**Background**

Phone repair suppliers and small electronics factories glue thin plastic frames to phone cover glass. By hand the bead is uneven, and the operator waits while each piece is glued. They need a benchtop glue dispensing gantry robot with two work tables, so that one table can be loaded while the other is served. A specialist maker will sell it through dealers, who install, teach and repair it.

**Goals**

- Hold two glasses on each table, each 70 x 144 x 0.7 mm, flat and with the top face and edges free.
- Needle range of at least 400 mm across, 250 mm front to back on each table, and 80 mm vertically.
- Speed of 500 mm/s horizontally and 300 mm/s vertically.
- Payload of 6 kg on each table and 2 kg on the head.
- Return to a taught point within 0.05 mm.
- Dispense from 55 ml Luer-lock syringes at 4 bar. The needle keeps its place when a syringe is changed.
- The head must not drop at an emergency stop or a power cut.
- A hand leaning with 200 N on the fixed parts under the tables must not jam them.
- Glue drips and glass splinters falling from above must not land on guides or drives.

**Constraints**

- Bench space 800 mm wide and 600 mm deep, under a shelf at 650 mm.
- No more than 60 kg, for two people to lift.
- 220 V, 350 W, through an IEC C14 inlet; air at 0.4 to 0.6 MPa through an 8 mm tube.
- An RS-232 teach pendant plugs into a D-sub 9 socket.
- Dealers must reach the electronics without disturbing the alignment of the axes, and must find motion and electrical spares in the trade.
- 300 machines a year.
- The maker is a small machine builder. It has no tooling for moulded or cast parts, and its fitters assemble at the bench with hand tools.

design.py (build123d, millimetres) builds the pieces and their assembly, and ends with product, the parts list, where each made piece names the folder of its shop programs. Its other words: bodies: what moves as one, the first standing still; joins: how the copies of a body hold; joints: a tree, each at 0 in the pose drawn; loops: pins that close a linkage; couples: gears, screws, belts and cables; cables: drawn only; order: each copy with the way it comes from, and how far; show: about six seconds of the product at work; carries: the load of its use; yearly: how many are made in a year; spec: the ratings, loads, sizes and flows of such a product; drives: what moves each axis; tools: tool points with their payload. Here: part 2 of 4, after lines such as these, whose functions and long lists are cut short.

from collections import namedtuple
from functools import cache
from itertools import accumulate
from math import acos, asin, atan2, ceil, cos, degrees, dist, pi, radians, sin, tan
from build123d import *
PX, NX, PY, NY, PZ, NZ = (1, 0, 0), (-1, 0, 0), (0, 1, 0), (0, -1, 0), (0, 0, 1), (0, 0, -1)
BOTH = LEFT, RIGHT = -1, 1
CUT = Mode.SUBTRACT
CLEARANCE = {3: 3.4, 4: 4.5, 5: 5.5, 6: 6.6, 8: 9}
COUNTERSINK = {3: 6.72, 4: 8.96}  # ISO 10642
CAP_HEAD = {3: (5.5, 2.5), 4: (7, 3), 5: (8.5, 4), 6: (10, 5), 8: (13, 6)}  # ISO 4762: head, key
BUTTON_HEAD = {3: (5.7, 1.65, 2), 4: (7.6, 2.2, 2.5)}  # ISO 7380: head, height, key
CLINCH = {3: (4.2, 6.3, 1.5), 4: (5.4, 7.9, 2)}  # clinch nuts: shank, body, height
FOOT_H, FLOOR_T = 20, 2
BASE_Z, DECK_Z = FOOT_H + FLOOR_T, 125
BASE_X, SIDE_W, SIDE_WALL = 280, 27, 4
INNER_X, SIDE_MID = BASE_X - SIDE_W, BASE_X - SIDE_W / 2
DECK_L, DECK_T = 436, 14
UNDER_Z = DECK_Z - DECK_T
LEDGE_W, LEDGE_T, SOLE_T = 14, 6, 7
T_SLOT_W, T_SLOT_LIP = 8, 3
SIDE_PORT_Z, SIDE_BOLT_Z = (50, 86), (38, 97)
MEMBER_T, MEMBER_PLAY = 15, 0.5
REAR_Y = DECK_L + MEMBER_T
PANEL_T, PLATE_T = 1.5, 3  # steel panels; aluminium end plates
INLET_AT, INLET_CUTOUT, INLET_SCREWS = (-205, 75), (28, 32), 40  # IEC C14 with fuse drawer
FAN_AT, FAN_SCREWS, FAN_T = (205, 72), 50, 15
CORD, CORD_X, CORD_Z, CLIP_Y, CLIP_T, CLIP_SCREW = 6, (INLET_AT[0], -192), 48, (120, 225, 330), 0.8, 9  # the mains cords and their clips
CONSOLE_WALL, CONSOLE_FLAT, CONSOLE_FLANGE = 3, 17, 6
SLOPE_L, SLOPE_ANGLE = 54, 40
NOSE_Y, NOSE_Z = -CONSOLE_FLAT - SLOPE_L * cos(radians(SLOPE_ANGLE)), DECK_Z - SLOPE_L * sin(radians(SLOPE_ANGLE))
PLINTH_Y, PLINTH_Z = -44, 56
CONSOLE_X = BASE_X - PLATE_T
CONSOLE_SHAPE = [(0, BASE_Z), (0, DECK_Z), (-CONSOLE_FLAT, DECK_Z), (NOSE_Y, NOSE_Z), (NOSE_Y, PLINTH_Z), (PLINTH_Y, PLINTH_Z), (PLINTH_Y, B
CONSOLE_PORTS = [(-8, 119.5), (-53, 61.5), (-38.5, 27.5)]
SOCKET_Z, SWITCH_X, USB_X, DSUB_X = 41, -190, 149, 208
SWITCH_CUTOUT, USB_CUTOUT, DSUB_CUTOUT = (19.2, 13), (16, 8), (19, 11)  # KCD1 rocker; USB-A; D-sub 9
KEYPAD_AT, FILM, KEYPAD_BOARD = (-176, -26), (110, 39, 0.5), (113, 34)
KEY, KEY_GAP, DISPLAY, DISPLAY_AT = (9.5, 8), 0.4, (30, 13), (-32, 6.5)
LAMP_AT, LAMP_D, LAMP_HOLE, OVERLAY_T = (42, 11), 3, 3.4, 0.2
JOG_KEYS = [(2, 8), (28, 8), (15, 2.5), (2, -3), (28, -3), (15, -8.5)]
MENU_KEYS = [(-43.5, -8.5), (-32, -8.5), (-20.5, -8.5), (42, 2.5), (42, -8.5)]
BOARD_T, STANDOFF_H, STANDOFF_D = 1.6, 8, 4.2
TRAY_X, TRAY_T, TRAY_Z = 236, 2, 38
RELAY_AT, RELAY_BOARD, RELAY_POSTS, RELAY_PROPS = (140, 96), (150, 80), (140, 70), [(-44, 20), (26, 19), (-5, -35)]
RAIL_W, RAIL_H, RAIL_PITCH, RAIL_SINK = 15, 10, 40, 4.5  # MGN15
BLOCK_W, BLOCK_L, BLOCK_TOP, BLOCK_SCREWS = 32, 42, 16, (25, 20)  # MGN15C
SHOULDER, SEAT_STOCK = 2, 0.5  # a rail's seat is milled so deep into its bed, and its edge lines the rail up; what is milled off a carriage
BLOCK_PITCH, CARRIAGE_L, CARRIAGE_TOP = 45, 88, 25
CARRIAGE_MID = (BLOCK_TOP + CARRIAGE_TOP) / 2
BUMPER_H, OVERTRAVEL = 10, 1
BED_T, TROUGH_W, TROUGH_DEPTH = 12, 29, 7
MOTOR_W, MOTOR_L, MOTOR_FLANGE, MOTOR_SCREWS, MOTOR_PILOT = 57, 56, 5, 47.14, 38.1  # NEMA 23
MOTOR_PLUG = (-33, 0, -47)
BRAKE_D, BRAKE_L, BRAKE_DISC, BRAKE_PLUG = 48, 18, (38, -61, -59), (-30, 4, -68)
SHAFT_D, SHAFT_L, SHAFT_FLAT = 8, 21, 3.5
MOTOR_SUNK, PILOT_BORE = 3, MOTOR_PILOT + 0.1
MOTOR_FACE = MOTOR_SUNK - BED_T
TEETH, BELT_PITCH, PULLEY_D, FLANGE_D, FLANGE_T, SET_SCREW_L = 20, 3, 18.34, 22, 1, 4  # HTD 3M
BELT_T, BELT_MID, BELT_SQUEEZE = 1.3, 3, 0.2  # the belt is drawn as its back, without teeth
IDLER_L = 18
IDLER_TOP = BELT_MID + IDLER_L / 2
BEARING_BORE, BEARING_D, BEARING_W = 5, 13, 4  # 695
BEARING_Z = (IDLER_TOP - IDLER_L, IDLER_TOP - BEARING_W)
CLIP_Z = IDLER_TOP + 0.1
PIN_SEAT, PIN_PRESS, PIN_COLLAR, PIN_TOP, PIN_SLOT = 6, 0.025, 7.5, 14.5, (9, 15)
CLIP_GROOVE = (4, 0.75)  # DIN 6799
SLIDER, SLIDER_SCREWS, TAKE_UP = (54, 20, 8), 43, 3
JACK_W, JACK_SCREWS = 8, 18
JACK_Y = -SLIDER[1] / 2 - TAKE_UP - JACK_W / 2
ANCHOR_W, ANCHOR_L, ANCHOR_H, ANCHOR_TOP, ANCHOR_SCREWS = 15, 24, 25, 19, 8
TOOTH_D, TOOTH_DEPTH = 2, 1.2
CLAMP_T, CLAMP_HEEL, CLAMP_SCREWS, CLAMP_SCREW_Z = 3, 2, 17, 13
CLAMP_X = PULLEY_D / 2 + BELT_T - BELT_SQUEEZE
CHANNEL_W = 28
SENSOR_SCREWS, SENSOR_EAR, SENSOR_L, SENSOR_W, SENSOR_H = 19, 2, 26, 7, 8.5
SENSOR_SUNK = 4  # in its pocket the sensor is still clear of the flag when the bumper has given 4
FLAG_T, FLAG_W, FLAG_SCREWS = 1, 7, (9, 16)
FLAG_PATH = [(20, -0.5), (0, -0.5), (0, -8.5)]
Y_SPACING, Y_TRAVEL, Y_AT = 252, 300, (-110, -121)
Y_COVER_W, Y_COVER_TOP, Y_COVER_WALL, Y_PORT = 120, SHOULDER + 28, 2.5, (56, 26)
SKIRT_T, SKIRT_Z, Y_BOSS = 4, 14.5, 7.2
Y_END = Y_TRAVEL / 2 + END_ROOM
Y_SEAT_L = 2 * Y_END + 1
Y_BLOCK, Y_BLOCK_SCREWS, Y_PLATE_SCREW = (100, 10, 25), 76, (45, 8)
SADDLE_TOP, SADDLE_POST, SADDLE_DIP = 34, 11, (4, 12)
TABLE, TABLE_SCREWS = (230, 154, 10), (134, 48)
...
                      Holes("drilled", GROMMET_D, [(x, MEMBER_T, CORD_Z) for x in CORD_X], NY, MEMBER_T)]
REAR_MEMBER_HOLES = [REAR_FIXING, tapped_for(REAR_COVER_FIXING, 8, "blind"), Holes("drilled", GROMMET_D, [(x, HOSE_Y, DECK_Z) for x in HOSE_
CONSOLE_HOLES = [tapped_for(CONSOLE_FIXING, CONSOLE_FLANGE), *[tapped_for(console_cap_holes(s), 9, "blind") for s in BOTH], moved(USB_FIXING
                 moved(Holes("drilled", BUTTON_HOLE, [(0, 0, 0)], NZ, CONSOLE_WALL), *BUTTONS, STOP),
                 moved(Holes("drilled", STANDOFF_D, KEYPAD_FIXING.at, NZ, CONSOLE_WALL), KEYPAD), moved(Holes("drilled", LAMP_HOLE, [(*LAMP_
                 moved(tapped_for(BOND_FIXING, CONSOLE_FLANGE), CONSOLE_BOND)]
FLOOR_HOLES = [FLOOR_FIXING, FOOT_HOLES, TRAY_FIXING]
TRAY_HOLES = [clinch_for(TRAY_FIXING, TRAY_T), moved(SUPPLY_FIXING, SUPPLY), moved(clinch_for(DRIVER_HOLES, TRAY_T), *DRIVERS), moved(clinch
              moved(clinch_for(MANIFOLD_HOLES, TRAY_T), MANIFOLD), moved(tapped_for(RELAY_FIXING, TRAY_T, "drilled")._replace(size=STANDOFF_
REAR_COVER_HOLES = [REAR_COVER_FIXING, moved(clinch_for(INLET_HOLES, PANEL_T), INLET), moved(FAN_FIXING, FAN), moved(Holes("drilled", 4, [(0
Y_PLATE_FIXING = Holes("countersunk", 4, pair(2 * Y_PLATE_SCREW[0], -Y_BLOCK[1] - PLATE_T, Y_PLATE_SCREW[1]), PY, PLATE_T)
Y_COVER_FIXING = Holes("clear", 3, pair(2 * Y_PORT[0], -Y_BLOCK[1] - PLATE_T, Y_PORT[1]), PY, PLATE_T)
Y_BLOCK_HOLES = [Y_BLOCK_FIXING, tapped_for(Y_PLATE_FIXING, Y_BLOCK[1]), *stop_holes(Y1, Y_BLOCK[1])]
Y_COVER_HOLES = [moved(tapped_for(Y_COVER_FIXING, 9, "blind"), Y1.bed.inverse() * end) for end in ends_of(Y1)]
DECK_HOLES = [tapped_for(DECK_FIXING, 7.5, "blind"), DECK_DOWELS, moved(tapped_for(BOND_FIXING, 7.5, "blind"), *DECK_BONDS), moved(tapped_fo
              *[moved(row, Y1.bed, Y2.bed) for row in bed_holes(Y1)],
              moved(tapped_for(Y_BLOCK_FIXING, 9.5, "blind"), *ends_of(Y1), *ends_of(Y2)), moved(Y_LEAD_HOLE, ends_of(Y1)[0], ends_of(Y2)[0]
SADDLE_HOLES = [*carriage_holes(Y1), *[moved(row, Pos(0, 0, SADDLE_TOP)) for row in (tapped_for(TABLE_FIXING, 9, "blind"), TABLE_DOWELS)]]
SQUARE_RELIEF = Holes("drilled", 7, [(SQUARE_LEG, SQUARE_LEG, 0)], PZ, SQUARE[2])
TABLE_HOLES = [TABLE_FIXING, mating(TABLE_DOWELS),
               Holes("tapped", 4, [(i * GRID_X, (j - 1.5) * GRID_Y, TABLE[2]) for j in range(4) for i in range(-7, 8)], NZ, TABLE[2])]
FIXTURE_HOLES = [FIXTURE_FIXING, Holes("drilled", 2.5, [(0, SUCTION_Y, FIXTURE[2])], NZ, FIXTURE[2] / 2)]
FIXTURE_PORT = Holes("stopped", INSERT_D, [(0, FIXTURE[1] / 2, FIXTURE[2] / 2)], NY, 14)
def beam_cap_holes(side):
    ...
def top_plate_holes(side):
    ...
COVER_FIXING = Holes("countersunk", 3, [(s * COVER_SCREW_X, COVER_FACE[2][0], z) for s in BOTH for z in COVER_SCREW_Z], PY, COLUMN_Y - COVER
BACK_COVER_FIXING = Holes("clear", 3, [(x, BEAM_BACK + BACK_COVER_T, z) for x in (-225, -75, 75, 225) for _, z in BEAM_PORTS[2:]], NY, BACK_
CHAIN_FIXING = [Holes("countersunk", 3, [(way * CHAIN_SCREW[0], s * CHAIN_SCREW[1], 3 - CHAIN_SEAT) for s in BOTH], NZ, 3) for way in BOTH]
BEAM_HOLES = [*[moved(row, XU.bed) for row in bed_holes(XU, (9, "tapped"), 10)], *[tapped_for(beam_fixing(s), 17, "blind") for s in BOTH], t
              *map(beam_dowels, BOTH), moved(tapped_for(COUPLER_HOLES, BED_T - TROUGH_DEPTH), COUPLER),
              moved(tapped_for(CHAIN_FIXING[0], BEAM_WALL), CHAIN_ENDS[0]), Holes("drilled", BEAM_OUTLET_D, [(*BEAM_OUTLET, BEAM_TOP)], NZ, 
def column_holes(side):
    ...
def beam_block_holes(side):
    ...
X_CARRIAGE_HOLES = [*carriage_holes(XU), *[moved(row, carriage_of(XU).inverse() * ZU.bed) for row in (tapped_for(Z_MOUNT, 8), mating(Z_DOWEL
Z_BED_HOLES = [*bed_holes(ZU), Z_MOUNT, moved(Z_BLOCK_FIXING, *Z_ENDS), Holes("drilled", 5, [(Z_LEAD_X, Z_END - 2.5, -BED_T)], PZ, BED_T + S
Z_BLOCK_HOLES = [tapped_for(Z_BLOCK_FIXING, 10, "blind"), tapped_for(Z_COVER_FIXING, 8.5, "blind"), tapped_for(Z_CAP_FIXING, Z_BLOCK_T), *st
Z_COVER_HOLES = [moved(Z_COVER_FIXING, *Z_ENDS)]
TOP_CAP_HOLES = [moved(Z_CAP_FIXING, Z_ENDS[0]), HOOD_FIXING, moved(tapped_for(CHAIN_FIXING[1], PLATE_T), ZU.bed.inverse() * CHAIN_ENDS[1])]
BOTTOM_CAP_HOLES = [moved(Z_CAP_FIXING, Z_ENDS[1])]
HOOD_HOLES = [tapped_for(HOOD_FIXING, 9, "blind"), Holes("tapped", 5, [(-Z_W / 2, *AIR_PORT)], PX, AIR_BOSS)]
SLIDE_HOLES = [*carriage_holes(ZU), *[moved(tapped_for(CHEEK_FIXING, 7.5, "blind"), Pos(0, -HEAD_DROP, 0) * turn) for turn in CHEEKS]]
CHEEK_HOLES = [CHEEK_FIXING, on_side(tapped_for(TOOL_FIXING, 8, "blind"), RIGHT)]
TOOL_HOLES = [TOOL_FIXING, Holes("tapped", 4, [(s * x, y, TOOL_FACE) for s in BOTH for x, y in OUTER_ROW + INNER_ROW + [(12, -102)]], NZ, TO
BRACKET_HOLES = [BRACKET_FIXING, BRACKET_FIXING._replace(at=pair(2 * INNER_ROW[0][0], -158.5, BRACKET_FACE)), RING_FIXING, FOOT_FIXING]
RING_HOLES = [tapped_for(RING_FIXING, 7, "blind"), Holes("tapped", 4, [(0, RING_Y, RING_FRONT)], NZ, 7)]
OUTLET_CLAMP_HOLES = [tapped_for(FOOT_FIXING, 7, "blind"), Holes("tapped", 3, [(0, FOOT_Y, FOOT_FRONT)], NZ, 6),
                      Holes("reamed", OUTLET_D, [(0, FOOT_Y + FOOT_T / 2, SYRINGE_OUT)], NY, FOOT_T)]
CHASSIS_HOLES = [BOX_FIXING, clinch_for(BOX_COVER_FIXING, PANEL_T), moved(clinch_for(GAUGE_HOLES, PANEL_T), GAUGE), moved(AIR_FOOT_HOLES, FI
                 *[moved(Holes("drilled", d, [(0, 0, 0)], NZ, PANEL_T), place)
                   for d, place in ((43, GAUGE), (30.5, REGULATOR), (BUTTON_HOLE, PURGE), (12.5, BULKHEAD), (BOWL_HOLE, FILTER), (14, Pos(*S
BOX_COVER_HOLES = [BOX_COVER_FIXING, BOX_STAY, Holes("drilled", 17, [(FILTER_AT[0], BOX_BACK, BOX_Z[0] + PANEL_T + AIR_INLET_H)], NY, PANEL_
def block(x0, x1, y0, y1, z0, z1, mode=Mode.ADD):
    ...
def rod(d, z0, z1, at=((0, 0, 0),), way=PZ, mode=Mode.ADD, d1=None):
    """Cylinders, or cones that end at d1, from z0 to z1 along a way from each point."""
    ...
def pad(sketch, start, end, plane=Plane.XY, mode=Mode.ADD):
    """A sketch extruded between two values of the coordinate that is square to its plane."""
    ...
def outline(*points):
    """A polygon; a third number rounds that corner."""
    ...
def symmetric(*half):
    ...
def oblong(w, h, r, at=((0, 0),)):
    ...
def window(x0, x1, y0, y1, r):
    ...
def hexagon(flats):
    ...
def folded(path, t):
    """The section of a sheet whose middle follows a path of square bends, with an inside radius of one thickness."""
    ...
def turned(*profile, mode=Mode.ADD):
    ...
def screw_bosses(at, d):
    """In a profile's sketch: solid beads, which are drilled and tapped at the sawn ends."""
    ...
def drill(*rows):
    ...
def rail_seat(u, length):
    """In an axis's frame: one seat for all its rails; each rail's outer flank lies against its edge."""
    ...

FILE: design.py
def motor_seat():
    return oblong(MOTOR_W + 1, MOTOR_W + 1, 5.2)


def seat_motor(place, depth=BED_T + SHOULDER):
    """A pocket in a bed's back, which keeps the belt 12 from the motor's face, and the bore for the NEMA 23 pilot."""
    extrude(place * Pos(0, 0, -BED_T) * motor_seat(), MOTOR_SUNK, mode=CUT)
    rod(PILOT_BORE, 0, depth, [point(place, 0, 0, -BED_T)], heading(place, PZ), CUT)


def sensor_pocket(u):
    """On the face of an end block."""
    return Plane.XZ * oblong(SENSOR_L + 1, SENSOR_W + 1, 2.2, [(u.sensor, CARRIAGE_MID)])


# ================================================================ base
def side_section(side):
    with BuildSketch() as section:
        add(outline((INNER_X, BASE_Z), (BASE_X, BASE_Z, 1), (BASE_X, DECK_Z, 1), (INNER_X, DECK_Z, 0.5), (INNER_X, UNDER_Z), (INNER_X - LEDGE_W, UNDER_Z, 0.5),
                    (INNER_X - LEDGE_W, UNDER_Z - LEDGE_T, 0.5), (INNER_X, UNDER_Z - LEDGE_T)))
        add(oblong(T_SLOT_W, 10, 0.5, [(SIDE_MID, DECK_Z)]), mode=CUT)
        add(oblong(14, 6, 1, [(SIDE_MID, DECK_Z - T_SLOT_LIP - 3)]), mode=CUT)
        levels = [BASE_Z + SOLE_T - SIDE_WALL / 2, *SIDE_PORT_Z, UNDER_Z + 1]
        for low, high in zip(levels, levels[1:]):  # cells
            add(window(INNER_X + SIDE_WALL, BASE_X - SIDE_WALL, low + SIDE_WALL / 2, high - SIDE_WALL / 2, 1.5), mode=CUT)
        screw_bosses([(SIDE_MID, z) for z in SIDE_PORT_Z], 10)
        if side == LEFT:
            mirror(about=Plane.YZ, mode=Mode.REPLACE)
    return section.sketch


def cable_way(grow):
    return oblong(DUCT_W + 2 * grow, DUCT_SLOT + 2 * grow, 4.5 + grow)


def duct_slot(z):
    return Pos(DUCT_MID, z) * cable_way(SLEEVE_WALL)


def make_base_side(side):
    with BuildPart() as part:
        pad(side_section(side), 0, DECK_L, Plane.XZ)
        if side == LEFT:
            pad(duct_slot(BASE_SLOT_Z), -BASE_X, -INNER_X, Plane.YZ, CUT)
        drill(*side_holes(side))
    return part.part


def make_front_member():
    with BuildPart() as part:
        with BuildSketch(Plane.XZ):
            ledge, top = INNER_X - LEDGE_W - MEMBER_PLAY, UNDER_Z - MEMBER_PLAY
            add(symmetric((INNER_X, BASE_Z + MEMBER_PLAY), (INNER_X, top - LEDGE_T), (ledge, top - LEDGE_T), (ledge, top)))
            for s, end in zip(BOTH, (181, 232)):  # the mains cords pass left of the windows, in holes of their own
                add(window(s * 8, s * end, 38, 88, 8), mode=CUT)
                add(oblong(100, 24, 3, [(s * Y_SPACING / 2, UNDER_Z)]), mode=CUT)  # room for the Y tensioner
        extrude(amount=-MEMBER_T)
        drill(*FRONT_MEMBER_HOLES)
    return part.part


def make_rear_member():
    with BuildPart() as part:
        with BuildSketch(Plane.XZ.offset(-DECK_L)):
            add(window(-BASE_X, BASE_X, BASE_Z, DECK_Z, 1))
            for s in BOTH:
                add(window(s * 10, s * 242, 34, 109, 8), mode=CUT)
        extrude(amount=-MEMBER_T)
        drill(*REAR_MEMBER_HOLES)
    return part.part


def pin_slot(u, place=HERE):
    """The slot in a bed through which the idler's pin slides."""
    return oblong(*PIN_SLOT, PIN_SLOT[0] / 2, [point(place * u.drive, 0, idler_y(u), 0)])


def deck_trough(u):
    x, y, _ = u.bed.position
    return window(x - TROUGH_W / 2, x + TROUGH_W / 2, y + idler_y(u) - 17, y + u.pulley + 8, 8)


def make_deck():
    with BuildPart() as part:
        block(-INNER_X, INNER_X, 0, DECK_L, UNDER_Z, DECK_Z)
        for u in Y_UNITS:
            extrude(u.bed * rail_seat(u, Y_SEAT_L), SHOULDER, mode=CUT)
            pad(deck_trough(u), DECK_Z - SHOULDER - TROUGH_DEPTH, DECK_Z, mode=CUT)
            seat_motor(pulley_of(u))
            pad(pin_slot(u, u.bed), UNDER_Z, DECK_Z, mode=CUT)
        drill(*DECK_HOLES)
    return part.part


def console_section():
    wall, flange = CONSOLE_WALL, -CONSOLE_FLANGE
    brow, chin = wall * tan(radians(SLOPE_ANGLE / 2)), wall * tan(radians(45 - SLOPE_ANGLE / 2))
    with BuildSketch() as section:
        add(outline(*CONSOLE_SHAPE[:2], *[(*p, 1) for p in CONSOLE_SHAPE[2:]]))
        add(outline((0, 35), (0, 101), (flange, 101), (flange, DECK_Z - wall), (brow - CONSOLE_FLAT, DECK_Z - wall), (NOSE_Y + wall, NOSE_Z - chin), (NOSE_Y + wall, PLINTH_Z + wall),
                    (PLINTH_Y + wall, PLINTH_Z + wall, 2), (PLINTH_Y + wall, BASE_Z + wall), (flange, BASE_Z + wall), (flange, 35)), mode=CUT)
        screw_bosses(CONSOLE_PORTS, 7.5)
    return section.sketch


@cache
def keypad_cutouts():
    with BuildSketch() as cutouts:
        add(oblong(KEY[0] + 2 * KEY_GAP, KEY[1] + 2 * KEY_GAP, 1.8, JOG_KEYS + MENU_KEYS))
        add(oblong(DISPLAY[0] + 1.2, DISPLAY[1] + 1.2, 1.8, [DISPLAY_AT]))
    return cutouts.sketch


def plinth_cutouts():
    with BuildSketch() as cutouts:
        for x, size in ((SWITCH_X, SWITCH_CUTOUT), (USB_X, USB_CUTOUT), (DSUB_X, DSUB_CUTOUT)):
            add(oblong(*size, 1.2, [(x, SOCKET_Z)]))
    return cutouts.sketch


def make_console():
    with BuildPart() as part:
        pad(console_section(), -CONSOLE_X, CONSOLE_X, Plane.YZ)
        extrude(KEYPAD * keypad_cutouts(), -CONSOLE_WALL, mode=CUT)
        pad(plinth_cutouts(), PLINTH_Y, PLINTH_Y + CONSOLE_WALL, Plane.XZ, CUT)
        drill(*CONSOLE_HOLES)
    return part.part


def make_console_cap(side):
    with BuildPart() as part:
        pad(outline(*[(*p, 1) for p in CONSOLE_SHAPE]), side * CONSOLE_X, side * BASE_X, Plane.YZ)
        drill(console_cap_holes(side))
    return part.part


def make_floor():
    with BuildPart() as part:
        with BuildSketch(Plane.XY.offset(FOOT_H)):
            add(window(1 - BASE_X, BASE_X - 1, 1, REAR_Y - 1, 3))
            add(oblong(4, 40, 2, [(-220 + 10 * k, 408) for k in range(20)]), mode=CUT)  # cooling air comes in here
        extrude(amount=FLOOR_T)
        drill(*FLOOR_HOLES)
    return part.part


def make_tray():
    with BuildPart() as part:
        pad(folded(TRAY_PATH, TRAY_T), -TRAY_X, TRAY_X, Plane.YZ)
        drill(*TRAY_HOLES)
    return part.part


def make_rear_cover():
    with BuildPart() as part:
        with BuildSketch(Plane.XZ.offset(-REAR_Y)):
            add(window(-INNER_X, INNER_X, BASE_Z + 1, DECK_Z - 2, 3))
            add(oblong(*INLET_CUTOUT, 2, [INLET_AT]), mode=CUT)
            for k, height in enumerate((24, 42, 50, 54, 54, 50, 42, 24)):
                add(oblong(4.5, height, 2.25, [(FAN_AT[0] + 6.5 * (k - 3.5), FAN_AT[1])]), mode=CUT)
        extrude(amount=-PANEL_T)
        drill(*REAR_COVER_HOLES)
    return part.part


def make_nut_bar():
    with BuildPart() as part:
        Box(*NUT_BAR, align=(Align.CENTER, Align.CENTER, Align.MIN))
        drill(*NUT_BAR_HOLES)
    return part.part


def make_keypad_film():
    with BuildPart() as part:
        with BuildSketch():
            RectangleRounded(*FILM[:2], 1)
            add(keypad_cutouts(), mode=CUT)
            with Locations(LAMP_AT):
                Circle(LAMP_HOLE / 2, mode=CUT)
        extrude(amount=FILM[2])
    return part.part


def make_keypad_overlay():
    """One unbroken skin over the spacer film: it seals keys, lamp and display, and the keys are pressed through it."""
    with BuildPart() as part:
        pad(oblong(*FILM[:2], 1), 0, OVERLAY_T)
    return part.part


def make_keypad_board():
    with BuildPart() as part:
        Box(*KEYPAD_BOARD, BOARD_T, align=(Align.CENTER, Align.CENTER, Align.MIN))
        drill(KEYPAD_FIXING)
    return part.part


def make_relay_board():
    with BuildPart() as part:
        Box(*RELAY_BOARD, BOARD_T, align=(Align.CENTER, Align.CENTER, Align.MIN))
        drill(RELAY_FIXING)
    return part.part


# ================================================================ drive set
def slider_slots():
    return oblong(CLEARANCE[4], CLEARANCE[4] + 2 * TAKE_UP, CLEARANCE[4] / 2, SLIDER_SLOTS.at)


def make_tension_slider():
    with BuildPart() as part:
        with Locations((0, 0, -BED_T)):
            Box(*SLIDER, align=(Align.CENTER, Align.CENTER, Align.MAX))
        pad(slider_slots(), -BED_T - SLIDER[2], -BED_T, mode=CUT)
        drill(*SLIDER_HOLES)
    return part.part


def make_jack_block():
    with BuildPart() as part:
        with Locations((0, JACK_Y, -BED_T)):
            Box(SLIDER[0], JACK_W, JACK_W, align=(Align.CENTER, Align.CENTER, Align.MAX))
        drill(JACK_FIXING, JACK_DRAW, JACK_PUSH)
    return part.part


PIN_FOOT, PIN_JOURNAL = -BED_T - SLIDER[2] + 0.5, BEARING_BORE - 0.01


def make_idler_pin():
    seat, collar, journal = (PIN_SEAT + PIN_PRESS) / 2, PIN_COLLAR / 2, PIN_JOURNAL / 2
    with BuildPart() as part:
        turned((0, PIN_FOOT), (seat - 0.4, PIN_FOOT), (seat, PIN_FOOT + 0.4), (seat, -BED_T), (collar, -BED_T), (collar, BEARING_Z[0]), (journal, BEARING_Z[0]),
               (journal, PIN_TOP - 0.4), (journal - 0.4, PIN_TOP), (0, PIN_TOP))
        turned((CLIP_GROOVE[0] / 2, CLIP_Z), (collar, CLIP_Z), (collar, CLIP_Z + CLIP_GROOVE[1]), (CLIP_GROOVE[0] / 2, CLIP_Z + CLIP_GROOVE[1]), mode=CUT)
    return part.part


SPACER_D, SPACER_BORE, SPACER_L = 7, 5.1, IDLER_L - 2 * BEARING_W  # between the bearings' inner rings


def make_idler_spacer():
    with BuildPart() as part:
        rod(SPACER_D, 0, SPACER_L)
        rod(SPACER_BORE, 0, SPACER_L, mode=CUT)
    return part.part


ANCHOR_TEETH = [(k + 0.5) * BELT_PITCH - ANCHOR_L / 2 for k in range(ANCHOR_L // BELT_PITCH)]


def make_belt_anchor():
    face = PULLEY_D / 2
    with BuildPart() as part:
        block(face - ANCHOR_W, face, -ANCHOR_L / 2, ANCHOR_L / 2, ANCHOR_TOP - ANCHOR_H, ANCHOR_TOP)
        pad(oblong(2 * TOOTH_DEPTH, TOOTH_D, TOOTH_D / 2, [(face, y) for y in ANCHOR_TEETH]), ANCHOR_TOP - ANCHOR_H, ANCHOR_TOP, mode=CUT)  # HTD 3M grooves
        drill(*ANCHOR_HOLES)
    return part.part


CLAMP_L = 26


def make_belt_clamp():
    with BuildPart() as part:
        block(CLAMP_X, CLAMP_X + CLAMP_T, -CLAMP_L / 2, CLAMP_L / 2, ANCHOR_TOP - ANCHOR_H, ANCHOR_TOP)
        block(PULLEY_D / 2, CLAMP_X, -CLAMP_L / 2, CLAMP_L / 2, ANCHOR_TOP - CLAMP_HEEL, ANCHOR_TOP)  # the heel it rocks on to squeeze the belt
        drill(CLAMP_HOLES)
    return part.part


def make_home_flag():
    with BuildPart() as part:
        pad(folded(FLAG_PATH, FLAG_T), -FLAG_W / 2, FLAG_W / 2)
        drill(FLAG_HOLES)
    return part.part


# ================================================================ Y units
SADDLE_SEAT = (Y1.rails[0] - BLOCK_W / 2, Y1.rails[1] + BLOCK_W / 2 + 0.5)  # the left blocks lie against its edge


def saddle_section():
    outer, inner, knee = (TABLE_SCREWS[0] + SADDLE_POST) / 2, (TABLE_SCREWS[0] - SADDLE_POST) / 2, -SADDLE_SEAT[0] - SEAT_STOCK
    seat, top, (low, dip) = BLOCK_TOP - SEAT_STOCK, SADDLE_TOP + SEAT_STOCK, SADDLE_DIP
    return symmetric((CHANNEL_W / 2, ANCHOR_TOP), (CHANNEL_W / 2, seat), (knee, seat), (knee, low), (outer, low, 3), (outer, top), (inner, top),
                     (inner, dip, 1), (51.5, dip, 1), (51.5, CARRIAGE_TOP, 1))


def make_y_saddle():
    with BuildPart() as part:
        pad(saddle_section(), -CARRIAGE_L / 2, CARRIAGE_L / 2, Plane.XZ)
        block(*SADDLE_SEAT, -CARRIAGE_L, CARRIAGE_L, 0, BLOCK_TOP, CUT)
        split(bisect_by=Plane.XY.offset(SADDLE_TOP), keep=Keep.BOTTOM)
        drill(*SADDLE_HOLES)
    return part.part


def y_cover_section():
    """A channel whose skirts carry a leaning hand; the saddle passes 2.5 under roof and skirts."""
    half, under, boss = Y_COVER_W / 2, Y_COVER_TOP - Y_COVER_WALL, Y_COVER_TOP - Y_BOSS
    return symmetric((half - Y_BOSS, under, 1), (half - Y_BOSS, boss, 2), (half - SKIRT_T, boss - 2, 2), (half - SKIRT_T, SKIRT_Z, 1), (half, SKIRT_Z, 1), (half, Y_COVER_TOP, 1))


Y_COVER_END = Y_END + Y_BLOCK[1]


def make_y_cover():
    with BuildPart() as part:
        pad(y_cover_section(), -Y_COVER_END, Y_COVER_END, Plane.XZ)
        drill(*Y_COVER_HOLES)
    return part.part


def make_y_end_block():
    with BuildPart() as part:
        with Locations((0, 0, SHOULDER)):
            Box(*Y_BLOCK, align=(Align.CENTER, Align.MAX, Align.MIN))
        extrude(sensor_pocket(Y1), SENSOR_SUNK, mode=CUT)
        drill(*Y_BLOCK_HOLES)
    return part.part


def make_y_end_plate():
    with BuildPart() as part:
        pad(window(-Y_COVER_W / 2, Y_COVER_W / 2, SHOULDER, Y_COVER_TOP, 1), -Y_BLOCK[1] - PLATE_T, -Y_BLOCK[1], Plane.XZ)
        drill(Y_PLATE_FIXING, Y_COVER_FIXING)
    return part.part


def make_table():
    with BuildPart() as part:
        with BuildSketch():
            RectangleRounded(*TABLE[:2], 4)
        extrude(amount=TABLE[2])
        chamfer(part.edges().group_by(Axis.Z)[-1], 0.5)
        drill(*TABLE_HOLES)
    return part.part


def groove_ring(grow):
    return window(-GROOVE_X - grow, GROOVE_X + grow, GROOVE_Y[0] - grow, GROOVE_Y[1] + grow, 3 + grow)


def make_vacuum_fixture():
    with BuildPart() as part:
        Box(*FIXTURE, align=(Align.CENTER, Align.CENTER, Align.MIN))
        chamfer(part.edges().filter_by(Axis.Z), 4)
        with BuildSketch(Plane.XY.offset(FIXTURE[2])):  # suction grooves; the two screws in the middle one have sealing washers
            add(groove_ring(GROOVE_W / 2))
            add(groove_ring(-GROOVE_W / 2), mode=CUT)
            add(window(-GROOVE_W / 2, GROOVE_W / 2, -GRID_Y, GROOVE_Y[1] + 0.5, GROOVE_W / 2))
        extrude(amount=-GROOVE_DEPTH, mode=CUT)
        drill(*FIXTURE_HOLES, FIXTURE_PORT)
    return part.part


def square_outline():
    w, length, _ = SQUARE
    return outline((0, 0, 1), (w, 0, 1), (w, SQUARE_LEG, 1), (SQUARE_LEG, SQUARE_LEG), (SQUARE_LEG, length, 1), (0, length, 1))


def make_locating_square():
    with BuildPart() as part:
        pad(square_outline(), 0, SQUARE[2])
        drill(SQUARE_RELIEF)
    return part.part


# ================================================================ bridge
def column_section(side):
    x, cell, web = side * COLUMN_MID, COLUMN_W / 2 - COLUMN_WALL, COLUMN_WEB
    with BuildSketch() as section:
        add(window(side * BASE_X, side * OUTER_X, COLUMN_Y, COLUMN_BACK, 1.5))
        add(oblong(1.2, 1.2, 0.3, [(x + s * COLUMN_W / 2, y) for s in BOTH for y in (COLUMN_Y + 13, COLUMN_BACK - 13)]), mode=CUT)
        for s in BOTH:  # cells
            for y0, y1 in ((COLUMN_Y + COLUMN_WALL, web - COLUMN_WALL / 2), (web + COLUMN_WALL / 2, DUCT_Y[0] - COLUMN_WALL)):
                add(window(x + s * COLUMN_SPINE / 2, x + s * cell, y0, y1, 1), mode=CUT)
        add(window(x - cell, x + cell, DUCT_Y[0], COLUMN_BACK - COLUMN_WALL, 1), mode=CUT)  # cable duct
    return section.sketch


def make_column(side):
    with BuildPart() as part:
        pad(column_section(side), BASE_Z, BEAM_Z)
        if side == LEFT:  # cable ways to the base and to the pressure box
            pad(duct_slot(BASE_SLOT_Z), -BASE_X - SLEEVE_SEAT, -BASE_X, Plane.YZ, CUT)
            pad(duct_slot(BOX_SLOT_Z), -OUTER_X, SLEEVE_SEAT - OUTER_X, Plane.YZ, CUT)
        drill(*column_holes(side))
    return part.part


def beam_section():
    roof, eave, sill, floor, bay = BEAM_TOP - BEAM_WALL, BEAM_TOP - 3, BEAM_Z + 5, X_SEAT_Y + X_SUNK + TROUGH_DEPTH, BAY_W / 2
    face = X_SEAT_Y - SHOULDER
    with BuildSketch() as section:
        add(outline((BEAM_FRONT, BEAM_TOP, 1), (BEAM_BACK, BEAM_TOP, 1), (BEAM_BACK, X_Z + bay, 1), (WEB_Y, X_Z + bay, 1), (WEB_Y, X_Z - bay, 1), (BEAM_BACK, X_Z - bay, 1),
                    (BEAM_BACK, BEAM_Z, 1), (BEAM_FRONT, BEAM_Z, 0.5), (BEAM_FRONT, BEAM_Z + 2, 0.5), (350, BEAM_Z + 2, 0.5), (350, sill, 1),
                    (face, sill, 1), (face, X_Z - TROUGH_W / 2), (floor, X_Z - TROUGH_W / 2, 0.5),
                    (floor, X_Z + TROUGH_W / 2, 0.5), (face, X_Z + TROUGH_W / 2), (face, eave, 1), (BEAM_FRONT, eave, 1)))
        for s, skin in ((1, roof - X_Z), (-1, X_Z - BEAM_Z - BEAM_WALL)):  # two closed cells against twist
            cell = [(372, 18.5), (372, 25.5), (376, 25.5), (376, skin), (417.5, skin), (417.5, bay + BEAM_WALL), (381, bay + BEAM_WALL), (381, 18.5)]
            add(outline(*[(y, X_Z + s * z, 0.5) for y, z in cell]), mode=CUT)
        add(oblong(1.2, 1, 0.3, [(y, BEAM_TOP) for y in (360, 380, 395)]), mode=CUT)
    return section.sketch


def beam_slot():
    x, _, z = idler_of(XU).position
    return oblong(*PIN_SLOT[::-1], PIN_SLOT[0] / 2, [(x, z)])


def make_beam():
    with BuildPart() as part:
        pad(beam_section(), -BASE_X, BASE_X, Plane.YZ)
        pad(beam_slot(), X_SEAT_Y, WEB_Y, Plane.XZ, CUT)
        extrude(XU.bed * rail_seat(XU, 2 * OUTER_X), SHOULDER, mode=CUT)
        seat_motor(pulley_of(XU), 2 * MOTOR_SUNK)
        drill(*BEAM_HOLES)
    return part.part


def block_channels():
    """Cable ways in the left block's inner face, with their depths"""
    return [(window(*DUCT_Y, BEAM_Z - 10, 440, 5.5), 20), (window(343, DUCT_MID, X_Z - XU.sensor - 4, X_Z - XU.sensor + 4, 3.5), 7)]

def make_beam_block(side):
    with BuildPart() as part:
        block(side * BASE_X, side * CAP_X, COLUMN_Y, BEAM_BACK, BEAM_Z, BEAM_TOP)
        block(side * CAP_X, side * OUTER_X, COLUMN_Y, LIP_Y, COVER_Z[1] + 0.3, BEAM_TOP)
        if side == LEFT:
            for channel, depth in block_channels():
                pad(channel, -BASE_X - depth, -BASE_X, Plane.YZ, CUT)
            extrude(ends_of(XU)[0] * sensor_pocket(XU), SENSOR_SUNK, mode=CUT)
        drill(*beam_block_holes(side))
    return part.part


def make_beam_cap(side):
    back, (bulge, high), low = BEAM_BACK + BACK_COVER_T, BACK_COVER_PATH[2], BACK_COVER_PATH[3][1]
    with BuildPart() as part:
        pad(outline(*COVER_FACE[1:], (COLUMN_Y, BEAM_Z), (back, BEAM_Z), (back, low - 0.5, 1.5), (bulge + 0.5, low - 0.5, 2), (bulge + 0.5, high + 0.5, 2), (back, high + 0.5, 1.5),
                    (back, BEAM_TOP), (LIP_Y + 0.3, BEAM_TOP), (LIP_Y + 0.3, COVER_Z[1])), side * CAP_X, side * OUTER_X, Plane.YZ)
        drill(beam_cap_holes(side))
    return part.part


def make_top_plate(side):
    with BuildPart() as part:
        pad(window(side * BASE_X, side * OUTER_X, COLUMN_Y, BEAM_BACK, 1.5), BEAM_TOP, BEAM_TOP + PLATE_T)
        drill(top_plate_holes(side))
    return part.part


def beam_cover_section():
    with BuildSketch() as section:
        add(outline(*COVER_FACE, (COLUMN_Y, 401), (333, 403), (333, 432), (COLUMN_Y, 434)))
        add(oblong(0.8, 0.8, 0.2, [(COVER_FACE[2][0], X_Z + s * z) for s in BOTH for z in Z_GROOVES]), mode=CUT)
    return section.sketch


def make_beam_cover():
    with BuildPart() as part:
        pad(beam_cover_section(), -CAP_X, CAP_X, Plane.YZ)
        drill(COVER_FIXING)
    return part.part


def make_beam_back_cover():
    with BuildPart() as part:
        pad(folded(BACK_COVER_PATH, BACK_COVER_T), 0.3 - CAP_X, CAP_X - 0.3, Plane.YZ)
        drill(BACK_COVER_FIXING)
    return part.part


X_FACE, X_RIB = X_SEAT_Y - Z_SEAT_Y - BED_T, (XU.rails[0] + BLOCK_W / 2 + 0.5, XU.rails[1] - BLOCK_W / 2)  # the rib lies on the lower blocks


def x_carriage_section():
    """A hat whose two tongues reach round the beam's cover; the rib goes down between the blocks to the belt"""
    seat, rib, tip, face, back = BLOCK_TOP - SEAT_STOCK, X_RIB[1] + SEAT_STOCK, ANCHOR_TOP - X_SUNK, X_FACE + SEAT_STOCK, X_FACE - 8
    return outline((-43.6, seat), (-rib, seat), (-rib, tip), (rib, tip), (rib, seat), (41.8, seat), (41.8, back, 1), (60, back, 1), (60, face), (38.2, face),
                   (38.2, CARRIAGE_TOP, 0.5), (-39.4, CARRIAGE_TOP, 0.5), (-39.4, face), (-55, face), (-55, back, 1), (-43.6, back, 1))


def make_x_carriage():
    with BuildPart() as part:
        pad(x_carriage_section(), -CARRIAGE_L / 2, CARRIAGE_L / 2, Plane.XZ)
        for s, flank in zip(BOTH, X_RIB):
            block(flank, s * CARRIAGE_L, -CARRIAGE_L, CARRIAGE_L, 0, BLOCK_TOP, CUT)
        split(bisect_by=Plane.XY.offset(X_FACE), keep=Keep.BOTTOM)
        drill(*X_CARRIAGE_HOLES)
    return part.part


# ================================================================ Z unit and head
def z_bed_section():
    half, inner, x = Z_W / 2, Z_W / 2 - Z_WALL, ZU.drive.position.X
    return outline((-half, -BED_T, 0.5), (half, -BED_T, 0.5), (half, Z_WALL_H, 1), (inner, Z_WALL_H, 0.5), (inner, SHOULDER), (x + TROUGH_W / 2, SHOULDER), (x + TROUGH_W / 2, -TROUGH_DEPTH, 0.5),
                   (x - TROUGH_W / 2, -TROUGH_DEPTH, 0.5), (x - TROUGH_W / 2, SHOULDER), (-inner, SHOULDER), (-inner, Z_WALL_H, 0.5), (-half, Z_WALL_H, 1))


def make_z_bed():
    with BuildPart() as part:
        pad(z_bed_section(), -Z_HALF, Z_HALF, Plane.XZ)
        pad(pin_slot(ZU), -BED_T, 0, mode=CUT)
        pad(rail_seat(ZU, 3 * Z_HALF), 0, SHOULDER, mode=CUT)
        seat_motor(ZU.drive * Pos(0, ZU.pulley, 0))
        drill(*Z_BED_HOLES)
    return part.part


def make_z_end_block():
    half = Z_W / 2 - Z_WALL - 0.5
    with BuildPart() as part:
        pad(symmetric((half, SHOULDER), (half, Z_WALL_H), (Z_COVER_FLAT / 2 - 1, Z_FRONT - Z_COVER_T)), -Z_BLOCK_T, 0, Plane.XZ)
        extrude(sensor_pocket(ZU), SENSOR_SUNK, mode=CUT)
        drill(*Z_BLOCK_HOLES)
    return part.part


def z_cover_section():
    back = Z_FRONT - Z_COVER_T
    with BuildSketch() as section:
        add(symmetric((Z_COVER_FLAT / 2, back), (Z_COVER_W / 2, back - 3, 0.5), (Z_COVER_W / 2, back, 0.5), (Z_COVER_FLAT / 2, Z_FRONT)))
        add(oblong(0.8, 0.8, 0.2, [(s * x, Z_FRONT) for s in BOTH for x in Z_GROOVES]), mode=CUT)
    return section.sketch


def make_z_cover():
    with BuildPart() as part:
        pad(z_cover_section(), -Z_HALF, Z_HALF, Plane.XZ)
        drill(*Z_COVER_HOLES)
    return part.part


Z_NOSE = [(Z_W / 2, Z_WALL_H, 1), (Z_COVER_W / 2, Z_FRONT, 1)]


def make_z_top_cap():
    with BuildPart() as part:
        pad(symmetric((TAB_W / 2, TAB_BACK, 2), (TAB_W / 2, HOOD_BACK, 2), (Z_W / 2, HOOD_BACK, 2), *Z_NOSE), Z_HALF, Z_HALF + PLATE_T, Plane.XZ)
        drill(*TOP_CAP_HOLES)
    return part.part


def make_z_bottom_cap():
    with BuildPart() as part:
        pad(symmetric((Z_W / 2, -BED_T, 1), *Z_NOSE), -Z_HALF - PLATE_T, -Z_HALF, Plane.XZ)
        drill(*BOTTOM_CAP_HOLES)
    return part.part


def z_hood_section():
    half, inner = Z_W / 2, Z_W / 2 - HOOD_WALL
    with BuildSketch() as section:
        add(symmetric((half, HOOD_BACK, 2), (half, -BED_T, 0.5), (inner, -BED_T), (inner, HOOD_BACK + HOOD_WALL)))
        add(window(1 - half, AIR_BOSS - half, AIR_PORT[1] - 5, AIR_PORT[1] + 5, 0.5))  # rib for the air port
        screw_bosses(HOOD_PORTS, 7)
    return section.sketch


def hood_notch():  # cable way
    return oblong(HOOD_NOTCH[1], 2 * HOOD_NOTCH[2], 4, [(HOOD_NOTCH[0], Z_HALF)])


def make_z_hood():
    with BuildPart() as part:
        pad(z_hood_section(), HOOD_BOTTOM, Z_HALF, Plane.XZ)
        pad(hood_notch(), HOOD_BACK, HOOD_BACK + HOOD_WALL, mode=CUT)
        drill(*HOOD_HOLES)
    return part.part


def slide_channel():
    return oblong(CHANNEL_W, CARRIAGE_L + 24, 1, [(ZU.drive.position.X, 0)])


def make_z_slide():
    with BuildPart() as part:
        block(-SLIDE_W / 2, SLIDE_W / 2, -CARRIAGE_L / 2, CARRIAGE_L / 2, BLOCK_TOP, CARRIAGE_TOP)
        pad(slide_channel(), BLOCK_TOP, ANCHOR_TOP, mode=CUT)
        drill(*SLIDE_HOLES)
    return part.part


def make_z_cheek():
    inner, web = SLIDE_W / 2, SLIDE_W / 2 + CHEEK_T
    with BuildPart() as part:
        pad(outline((inner, BLOCK_TOP), (web, BLOCK_TOP), (web, CHEEK_HEAD), (Z_W / 2, CHEEK_HEAD), (Z_W / 2, TOOL_BACK), (inner, TOOL_BACK)), -TOOL_H / 2, TOOL_H / 2, Plane.XZ)
        drill(*CHEEK_HOLES)
    return part.part


def tool_window():
    return oblong(*TOOL_WINDOW, 3.2)


def make_tool_plate():
    with BuildPart() as part:
        with BuildSketch(Plane.XY.offset(TOOL_BACK)):
            add(symmetric((TONGUE_W / 2, TONGUE_END, 1), (TONGUE_W / 2, -TOOL_H / 2, 3.2), (TOOL_W / 2, -TOOL_H / 2, 1), (TOOL_W / 2, TOOL_H / 2, 1)))
            add(tool_window(), mode=CUT)
        extrude(amount=TOOL_T)
        drill(*TOOL_HOLES)
    return part.part


def make_syringe_bracket():
    with BuildPart() as part:
        pad(symmetric((FOOT_W / 2, FOOT_Y - FOOT_T / 2 - 1, 1), (FOOT_W / 2, FOOT_Y + FOOT_T / 2, 6), (BRACKET_W / 2, BRACKET_KNEE, 6), (BRACKET_W / 2, BRACKET_TOP, 2)), TOOL_FACE, BRACKET_FACE)
        drill(*BRACKET_HOLES)
    return part.part


RING_BORE = BARREL_D + 0.4


def make_syringe_ring():
    with BuildPart() as part:
        pad(symmetric((RING_W / 2, BRACKET_FACE), (RING_W / 2, RING_FRONT - 8, 5), (7, RING_FRONT, 5)), RING_Y - RING_T / 2, RING_Y + RING_T / 2, Plane.XZ)
        mouth = [(0, RING_Y + RING_T / 2, SYRINGE_OUT)]
        rod(RING_BORE, 0, RING_T, mouth, NY, CUT)  # 30/55 ml barrels, 25 to 25.5 across
        rod(RING_BORE + 1, 0, 0.5, mouth, NY, CUT, RING_BORE)
        drill(*RING_HOLES)
    return part.part


def make_outlet_clamp():
    with BuildPart() as part:
        pad(symmetric((FOOT_W / 2, BRACKET_FACE), (FOOT_W / 2, FOOT_FRONT - 5), (FOOT_W / 2 - 5, FOOT_FRONT)), FOOT_Y - FOOT_T / 2, FOOT_Y + FOOT_T / 2, Plane.XZ)
        drill(*OUTLET_CLAMP_HOLES)
    return part.part


def luer(depth):
    """The radius of the Luer taper so far in from its mouth."""
    return (LUER_MOUTH - LUER_TAPER * depth) / 2


def luer_lugs():
    """The outline of a Luer socket's rim: two lugs, whose flanks run out into the neck."""
    rim, corner = LUER_NECK / 2, degrees(asin(LUER_LUG[0] / LUER_LUGS))
    run_out = corner + degrees(acos(LUER_NECK / LUER_LUGS))
    with BuildSketch() as lugs:
        with BuildLine():
            arcs = [arc for turn in (0, 180) for arc in (CenterArc((0, 0), LUER_LUGS / 2, turn - corner, 2 * corner), CenterArc((0, 0), rim, turn + run_out, 180 - 2 * run_out))]
            for a, b in zip(arcs, arcs[1:] + arcs[:1]):
                Line(a @ 1, b @ 0)
        make_face()
    return lugs.sketch


@cache
def lock_groove():
    """One turn of a lock collar's thread, whose lower flank bears under the lugs of a socket with its mouth at z = 0."""
    low, high = LOCK_FLANK, LOCK_FLANK + LOCK_GROOVE
    with BuildPart() as groove:
        with BuildLine():
            Helix(LOCK_LEAD, LOCK_LEAD, LOCK_ROOT / 2)
        with BuildSketch(Plane.XZ):
            add(outline((LOCK_BORE / 2 - 0.3, low), (LOCK_ROOT / 2, low), (LOCK_ROOT / 2, high), (LOCK_BORE / 2 - 0.3, high)))
        sweep(is_frenet=True)
    return groove.part


def lock_thread(groove):
    for start in (0, 180):
        for turn in (-1, 0):
            add(Pos(0, 0, turn * LOCK_LEAD) * Rot(0, 0, start) * groove, mode=CUT)


OUTLET_R, NEEDLE_MOUTH = (OUTLET_D - 0.05) / 2, LUER_IN - LUER_NOSE - OUTLET_L
LOCK_RIM, LOCK_FLOOR = LUER_PROUD - LUER_IN, LUER_NOSE - LUER_IN  # from the mouth of the socket that the collar holds
OUTLET_NOSE = [(luer(LUER_IN), -OUTLET_L - LUER_NOSE), (luer(-LOCK_FLOOR), -OUTLET_L), (SPIGOT_D / 2 - 0.3, -OUTLET_L), ((SPIGOT_D + SPIGOT_PRESS) / 2, 0.3 - OUTLET_L),
               ((SPIGOT_D + SPIGOT_PRESS) / 2, SPIGOT_L - OUTLET_L), (OUTLET_R, SPIGOT_L - OUTLET_L), (OUTLET_R, -OUTLET_SEAT), (OUTLET_FLANGE / 2, -OUTLET_SEAT)]
OUTLET_INSIDE = [(luer(0) + 0.3, 0), (luer(0.3), -0.3), (luer(LUER_DEPTH), -LUER_DEPTH), (OUTLET_BORE / 2, -LUER_DEPTH)]


def make_outlet():
    with BuildPart() as part:
        turned((0, -OUTLET_L - LUER_NOSE), *OUTLET_NOSE, (OUTLET_FLANGE / 2, -OUTLET_NECK), (LUER_NECK / 2, -OUTLET_NECK), (LUER_NECK / 2, 0), (0, 0))
        pad(luer_lugs(), -LUER_LUG[1], 0)
        turned((0, 0), *OUTLET_INSIDE, (OUTLET_BORE / 2, -OUTLET_L - LUER_NOSE), (0, -OUTLET_L - LUER_NOSE), mode=CUT)
    return part.part


def make_lock_collar():
    """Pressed on the outlet; its thread draws the needle onto the cone."""
    groove, top = lock_groove(), LOCK_FLOOR + SPIGOT_L
    with BuildPart() as part:
        turned((LOCK_BORE / 2, LOCK_RIM), (OUTLET_R, LOCK_RIM), (OUTLET_R, top), (SPIGOT_D / 2 + 0.3, top), (SPIGOT_D / 2, top - 0.3), (SPIGOT_D / 2, LOCK_FLOOR), (LOCK_BORE / 2, LOCK_FLOOR))
        lock_thread(groove)
    return part.part


# ================================================================ pressure box
def make_box_chassis():
    with BuildPart() as part:
        pad(folded(CHASSIS_PATH, PANEL_T), BOX_X + PANEL_T + 0.2, -OUTER_X - PANEL_T - 0.2, Plane.YZ)
        for x in (BOX_X, -OUTER_X):  # the rear lips stand clear of the cover's bends
            block(x - 4, x + 4, BOX_BACK - 8, BOX_BACK, *BOX_Z, CUT)
        block(-OUTER_X - 2, BOX_FLANGE_X, BOX_FRONT, COLUMN_Y, BOX_Z[0] + 5, BOX_Z[1] - 5)
        drill(*CHASSIS_HOLES)
    return part.part


def make_box_cover():
    with BuildPart() as part:
        pad(folded(BOX_COVER_PATH, PANEL_T), *BOX_Z)
        block(-OUTER_X - 2, BOX_FLANGE_X, COLUMN_BACK, COLUMN_BACK + 6, BEAM_Z - 2, BOX_Z[1], CUT)  # the flange that stays the box ends under the beam
        drill(*BOX_COVER_HOLES)
    return part.part


# ================================================================ bought: fasteners
@cache
def make_screw(kind, size, length):
    with BuildPart() as part:
        rod(size, -length, 0)
        if kind == "Cap":
            head, key = CAP_HEAD[size]
            top = size
            turned((0, 0), (head / 2, 0), (head / 2, 0.9 * top), (0.45 * head, top), (0, top))
        elif kind == "Button":
            head, top, key = BUTTON_HEAD[size]
            turned((0, 0), (head / 2, 0), (head / 2, 0.2 * top), (0.38 * head, 0.72 * top, 2), (0.23 * head, top), (0, top))
        elif kind == "Countersunk":
            top, key = 0, BUTTON_HEAD[size][2]
            rod(size, (size - COUNTERSINK[size]) / 2, 0, d1=COUNTERSINK[size])
        else:
            top, key = 0, size / 2
        pad(hexagon(key), top - 0.45 * size, top, mode=CUT)
    return part.part


def make_ring(outside, bore, height):
    with BuildPart() as part:
        rod(outside, 0, height)
        rod(bore, 0, height, mode=CUT)
    return part.part


def make_nut(flats, bore, height):
    with BuildPart() as part:
        pad(hexagon(flats), 0, height)
        rod(bore, 0, height, mode=CUT)
    return part.part


def make_clinch_nut(size):
    shank, body, height = CLINCH[size]
    with BuildPart() as part:
        turned((size / 2, -0.9), (shank / 2, -0.9), (shank / 2, 0), (body / 2, 0), (body / 2, height), (size / 2, height))
    return part.part


def make_port_insert():  # drawn without its barbs
    with BuildPart() as part:
        rod(INSERT_D, -INSERT_L, 0)
        rod(5, -INSERT_L, 0, mode=CUT)
    return part.part


def make_disc(d, z0, z1):
    with BuildPart() as part:
        rod(d, z0, z1)
    return part.part


def make_e_clip():
    with BuildPart() as part:
        rod(9, 0, 0.7)
        rod(CLIP_GROOVE[0], 0, 0.7, mode=CUT)
        block(0, 5, -1.7, 1.7, 0, 0.7, CUT)
    return part.part


@cache
def make_dowel(d, length):
    with BuildPart() as part:
        rod(d, 0, length)
        chamfer(part.edges().filter_by(GeomType.CIRCLE), 0.3)
    return part.part


def make_cord_clip():
    axis = [(0, 0, CORD / 2 + CLIP_T)]
    with BuildPart() as part:
        rod(CORD + 2 * CLIP_T, -5, 5, axis, PY)
        block(0, CLIP_SCREW + 4, -5, 5, 0, 2 * CLIP_T)
        rod(CORD, -5, 5, axis, PY, CUT)
        drill(CLIP_FIXING)
    return part.part


def make_thumb_screw():
    with BuildPart() as part:
        turned((0, 0), (2, 0), (2, 8), (5.5, 8), (5.5, 12, 0.8), (0, 12))
        rod(0.8, 8, 12, [point(Rot(0, 0, 20 * k), 5.6, 0, 0) for k in range(18)], mode=CUT)
    return part.part


def make_jack_post():
    with BuildPart() as part:
        pad(hexagon(4.8), 0, 4.5)
        rod(3, -7, 0)
        rod(2.4, 1, 4.5, mode=CUT)
    return part.part


def make_foot():
    with BuildPart() as part:
        turned((0, -FOOT_H), (10.5, -FOOT_H, 2), (12.5, 0), (4, 0), (4, 12), (0, 12))
    return part.part


def make_slot_strip():
    half = T_SLOT_W / 2
    with BuildPart() as part:
        pad(symmetric((half - 1, -1.2), (half - 1, -T_SLOT_LIP - 1.5), (half - 0.3, -T_SLOT_LIP - 1.5), (half + 0.4, -T_SLOT_LIP), (half, -T_SLOT_LIP), (half, -0.2)), 0, DECK_L, Plane.XZ)
    return part.part


def make_cable_sleeve(length):
    with BuildPart() as part:
        pad(cable_way(SLEEVE_WALL + 0.1), 0, length)
        pad(cable_way(0), 0, length, mode=CUT)
    return part.part


def make_grommet(hole, bore, length):
    tight, lip = hole / 2 + 0.2, hole / 2 + 0.8
    with BuildPart() as part:
        turned((bore / 2, -length), (tight - 0.7, -length), (tight, 1 - length), (tight, 0), (lip, 0), (lip, 1.5, 0.8), (bore / 2, 1.5))
    return part.part


# ================================================================ bought: motion
def rail_section(play=0):
    half = RAIL_W / 2 + play
    return symmetric((half, 0), (half, 5.5 + play), (half - 1.2, 6.7), (half, 7.9 - play), (half, RAIL_H + play))


@cache
def make_rail(length):
    with BuildPart() as part:
        pad(rail_section(), -length / 2, length / 2, Plane.XZ)
        drill(rail_holes(length))
    return part.part


BLOCK_THREADS = Holes("tapped", 3, corners(*BLOCK_SCREWS, BLOCK_TOP), NZ, 4)


def make_guide_block():
    with BuildPart() as part:
        block(-BLOCK_W / 2, BLOCK_W / 2, -13.5, 13.5, 4, BLOCK_TOP)
        block(0.4 - BLOCK_W / 2, BLOCK_W / 2 - 0.4, -BLOCK_L / 2, BLOCK_L / 2, 4, BLOCK_TOP - 0.5)  # end caps with wipers
        pad(rail_section(0.04), -BLOCK_L / 2, BLOCK_L / 2, Plane.XZ, CUT)
        drill(BLOCK_THREADS)
    return part.part


def make_stepper_motor():
    with BuildPart() as part:
        pad(oblong(MOTOR_W, MOTOR_W, 4), -MOTOR_L, 0)
        pad(oblong(19, 19, 4.5, corners(MOTOR_W, MOTOR_W)), -MOTOR_L, -MOTOR_FLANGE, mode=CUT)
        rod(MOTOR_PILOT - 0.05, 0, 1.6)
        with Locations(MOTOR_PLUG):
            Box(9, 16, 10)  # keyed four-pole socket with its plug
        rod(36.2, -46.1, -9.9, mode=CUT)
        rod(SHAFT_D + 0.06, -MOTOR_L, 2, mode=CUT)
        drill(MOTOR_HOLES)
    return part.part


def make_motor_rotor(braked=False):
    with BuildPart() as part:
        rod(SHAFT_D, -52, SHAFT_L)
        chamfer(part.edges().group_by(Axis.Z)[-1], 0.5)
        rod(36, -46, -10)
        if braked:  # the rear shaft, with the brake's disc on its end
            rod(SHAFT_D, BRAKE_DISC[1], -46)
            rod(*BRAKE_DISC)
        block(SHAFT_FLAT, 5, -5, 5, 3, SHAFT_L, CUT)
        block(-5, 5, SHAFT_FLAT, 5, 3, SHAFT_L, CUT)
    return part.part


def make_z_brake():
    """Springs clamp the disc, and the coil lets it go; armature and springs are drawn as one with the housing"""
    d, low, high = BRAKE_DISC
    with BuildPart() as part:
        rod(BRAKE_D, -MOTOR_L - BRAKE_L, -MOTOR_L)
        x, y, z = BRAKE_PLUG
        block(x - 3, 1 - BRAKE_D / 2, -y, y, z - 4, z + 4)  # keyed two-pole socket with its plug
        rod(d + 1, low - 0.1, high + 0.1, mode=CUT)
        rod(SHAFT_D + 1, high, -MOTOR_L, mode=CUT)
    return part.part


PULLEY_THREADS = [Holes("tapped", 4, [(x * PULLEY_D / 2, y * PULLEY_D / 2, BELT_MID - MOTOR_FACE)], (-x, -y, 0), PULLEY_D / 2 - SHAFT_FLAT) for x, y in ((1, 0), (0, 1))]


def toothed_wheel(middle, width):
    with BuildSketch() as teeth:
        Circle(PULLEY_D / 2)
        with PolarLocations(PULLEY_D / 2, TEETH):
            SlotOverall(2 * TOOTH_DEPTH, TOOTH_D - 0.1, mode=CUT)
    pad(teeth.sketch, middle - width / 2, middle + width / 2)
    for z in (middle - width / 2 - FLANGE_T, middle + width / 2):
        rod(FLANGE_D, z, z + FLANGE_T)


def make_pulley(u):
    with BuildPart() as part:
        toothed_wheel(BELT_MID - MOTOR_FACE, u.belt_w + 1)
        rod(SHAFT_D + 0.02, 0, SHAFT_L, mode=CUT)
        drill(*PULLEY_THREADS)
    return part.part


def make_idler():
    with BuildPart() as part:
        toothed_wheel(BELT_MID, IDLER_L - 2 * FLANGE_T)
        rod(BEARING_D - 1.5, BEARING_Z[0], IDLER_TOP, mode=CUT)
        for z in BEARING_Z:
            rod(BEARING_D - 0.01, z, z + BEARING_W, mode=CUT)
    return part.part


def make_belt(u):
    with BuildPart() as part:
        with BuildSketch(Plane.XY.offset(BELT_MID - u.belt_w / 2)):
            for r, mode in ((PULLEY_D / 2 + BELT_T, Mode.ADD), (PULLEY_D / 2, CUT)):
                add(window(-r, r, idler_y(u) - r, u.pulley + r, r), mode=mode)
        extrude(amount=u.belt_w)
    return part.part


SENSOR_LEAD = (6.2, 0, SENSOR_SUNK + 2.5)


def make_home_sensor():
    with BuildPart() as part:
        pad(oblong(SENSOR_L, SENSOR_W, 1.5), 0, SENSOR_EAR)
        block(-SENSOR_LEAD[0], SENSOR_LEAD[0], -SENSOR_W / 2, SENSOR_W / 2, 0, SENSOR_H)
        block(-2.5, 2.5, -SENSOR_W / 2, SENSOR_W / 2, 1.4, SENSOR_H, CUT)
        drill(SENSOR_HOLES)
    return part.part


def make_bumper():
    with BuildPart() as part:
        turned((0, -5), (1.5, -5), (1.5, 0), (5, 0), (5, BUMPER_H, 1), (0, BUMPER_H))
    return part.part


def link_plates(start, end, eye, pin):
    """A chain link's side plates: outer cheeks with eyes at x = eye, inner cheeks with pins at x = pin."""
    r, half = CHAIN_H / 2, CHAIN_W / 2
    hubs = [x for x in (eye, pin) if x is not None]
    for own, inside, outside in ((eye, half - 2, half), (None, half - 2.2, half - 2), (pin, half - 4.2, half - 2.2)):
        reach = [start, end] + [own] * (own is not None)
        with BuildSketch() as plate:
            Polygon((min(reach), -r), (max(reach), -r), (max(reach), r), (min(reach), r), align=None)
            for x in hubs:
                with Locations((x, 0)):
                    Circle(r if x == own else r + 0.2, mode=Mode.ADD if x == own else CUT)
        for s in BOTH:
            pad(plate.sketch, s * inside, s * outside, Plane.XZ)
    if eye is not None:
        rod(5.2, -half, half, [(eye, 0, 0)], PY, CUT)
    if pin is not None:
        for way in (PY, NY):
            rod(5, half - 2.2, half - 0.2, [(pin, 0, 0)], way)


def make_chain_link():
    with BuildPart() as part:
        link_plates(4.5, CHAIN_PITCH - 4.5, 0, CHAIN_PITCH)
        for s in BOTH:
            block(4.5, CHAIN_PITCH - 4.5, 4.4 - CHAIN_W / 2, CHAIN_W / 2 - 4.4, s * (CHAIN_H / 2 - 1.5), s * CHAIN_H / 2)
            block(6, CHAIN_PITCH - 4.5, 4 - CHAIN_W / 2, CHAIN_W / 2 - 4, s * (CHAIN_H / 2 - 1.5), s * CHAIN_H / 2)
    return part.part


def make_chain_end(way):
    """An end bracket that reaches that way from its hinge: back with pins, or on with eyes."""
    with BuildPart() as part:
        link_plates(way * 4.5, way * CHAIN_PITCH, 0 if way > 0 else None, 0 if way < 0 else None)
        block(way * 9.5, way * CHAIN_PITCH, -CHAIN_W / 2, CHAIN_W / 2, -CHAIN_SEAT, 3 - CHAIN_SEAT)
        pad(outline((way * 8, CHAIN_H / 2), (way * CHAIN_PITCH, -2), (way * CHAIN_PITCH, CHAIN_H / 2)), -CHAIN_W / 2, CHAIN_W / 2, Plane.XZ, CUT)
        drill(CHAIN_FIXING[way > 0])
    return part.part


# ================================================================ bought: controls
BUTTON_TAIL = -30


def switch_body():
    """What a 16 mm panel switch has behind the panel: thread, contact block and two tabs."""
    rod(16, -12, 0)
    rod(15, -25, -12)
    for s in BOTH:
        block(s * 1, s * 1.6, -1.4, 1.4, BUTTON_TAIL, -25)


def make_push_button():
    with BuildPart() as part:
        pad(oblong(19, 19, 1), 0, 6)
        chamfer(part.edges().group_by(Axis.Z)[-1], 0.6)
        pad(oblong(14.4, 14.4, 0.8), 2, 6, mode=CUT)
        switch_body()
    return part.part


@cache
def make_button_cap():
    with BuildPart() as part:
        pad(oblong(14, 14, 1), 2, 8)
        chamfer(part.edges().group_by(Axis.Z)[-1], 0.7)
    return part.part


def make_round_switch():
    with BuildPart() as part:
        turned((0, 0), (9.5, 0), (9.5, 7, 1), (0, 7))
        switch_body()
    return part.part


def make_stop_mushroom():
    with BuildPart() as part:
        turned((0, 7), (7, 7), (7, 12), (12.5, 12), (12.5, 19.5, 2.5), (4, 21, 12), (0, 21))
    return part.part


def make_purge_cap():
    with BuildPart() as part:
        turned((0, 7), (7.5, 7), (7.5, 12, 1.5), (0, 12))
    return part.part


SWITCH_POLES = {"N": pair(10, -3.5, -20), "L": pair(10, 3.5, -20)}  # each pole's two tabs lie in line along the rocker
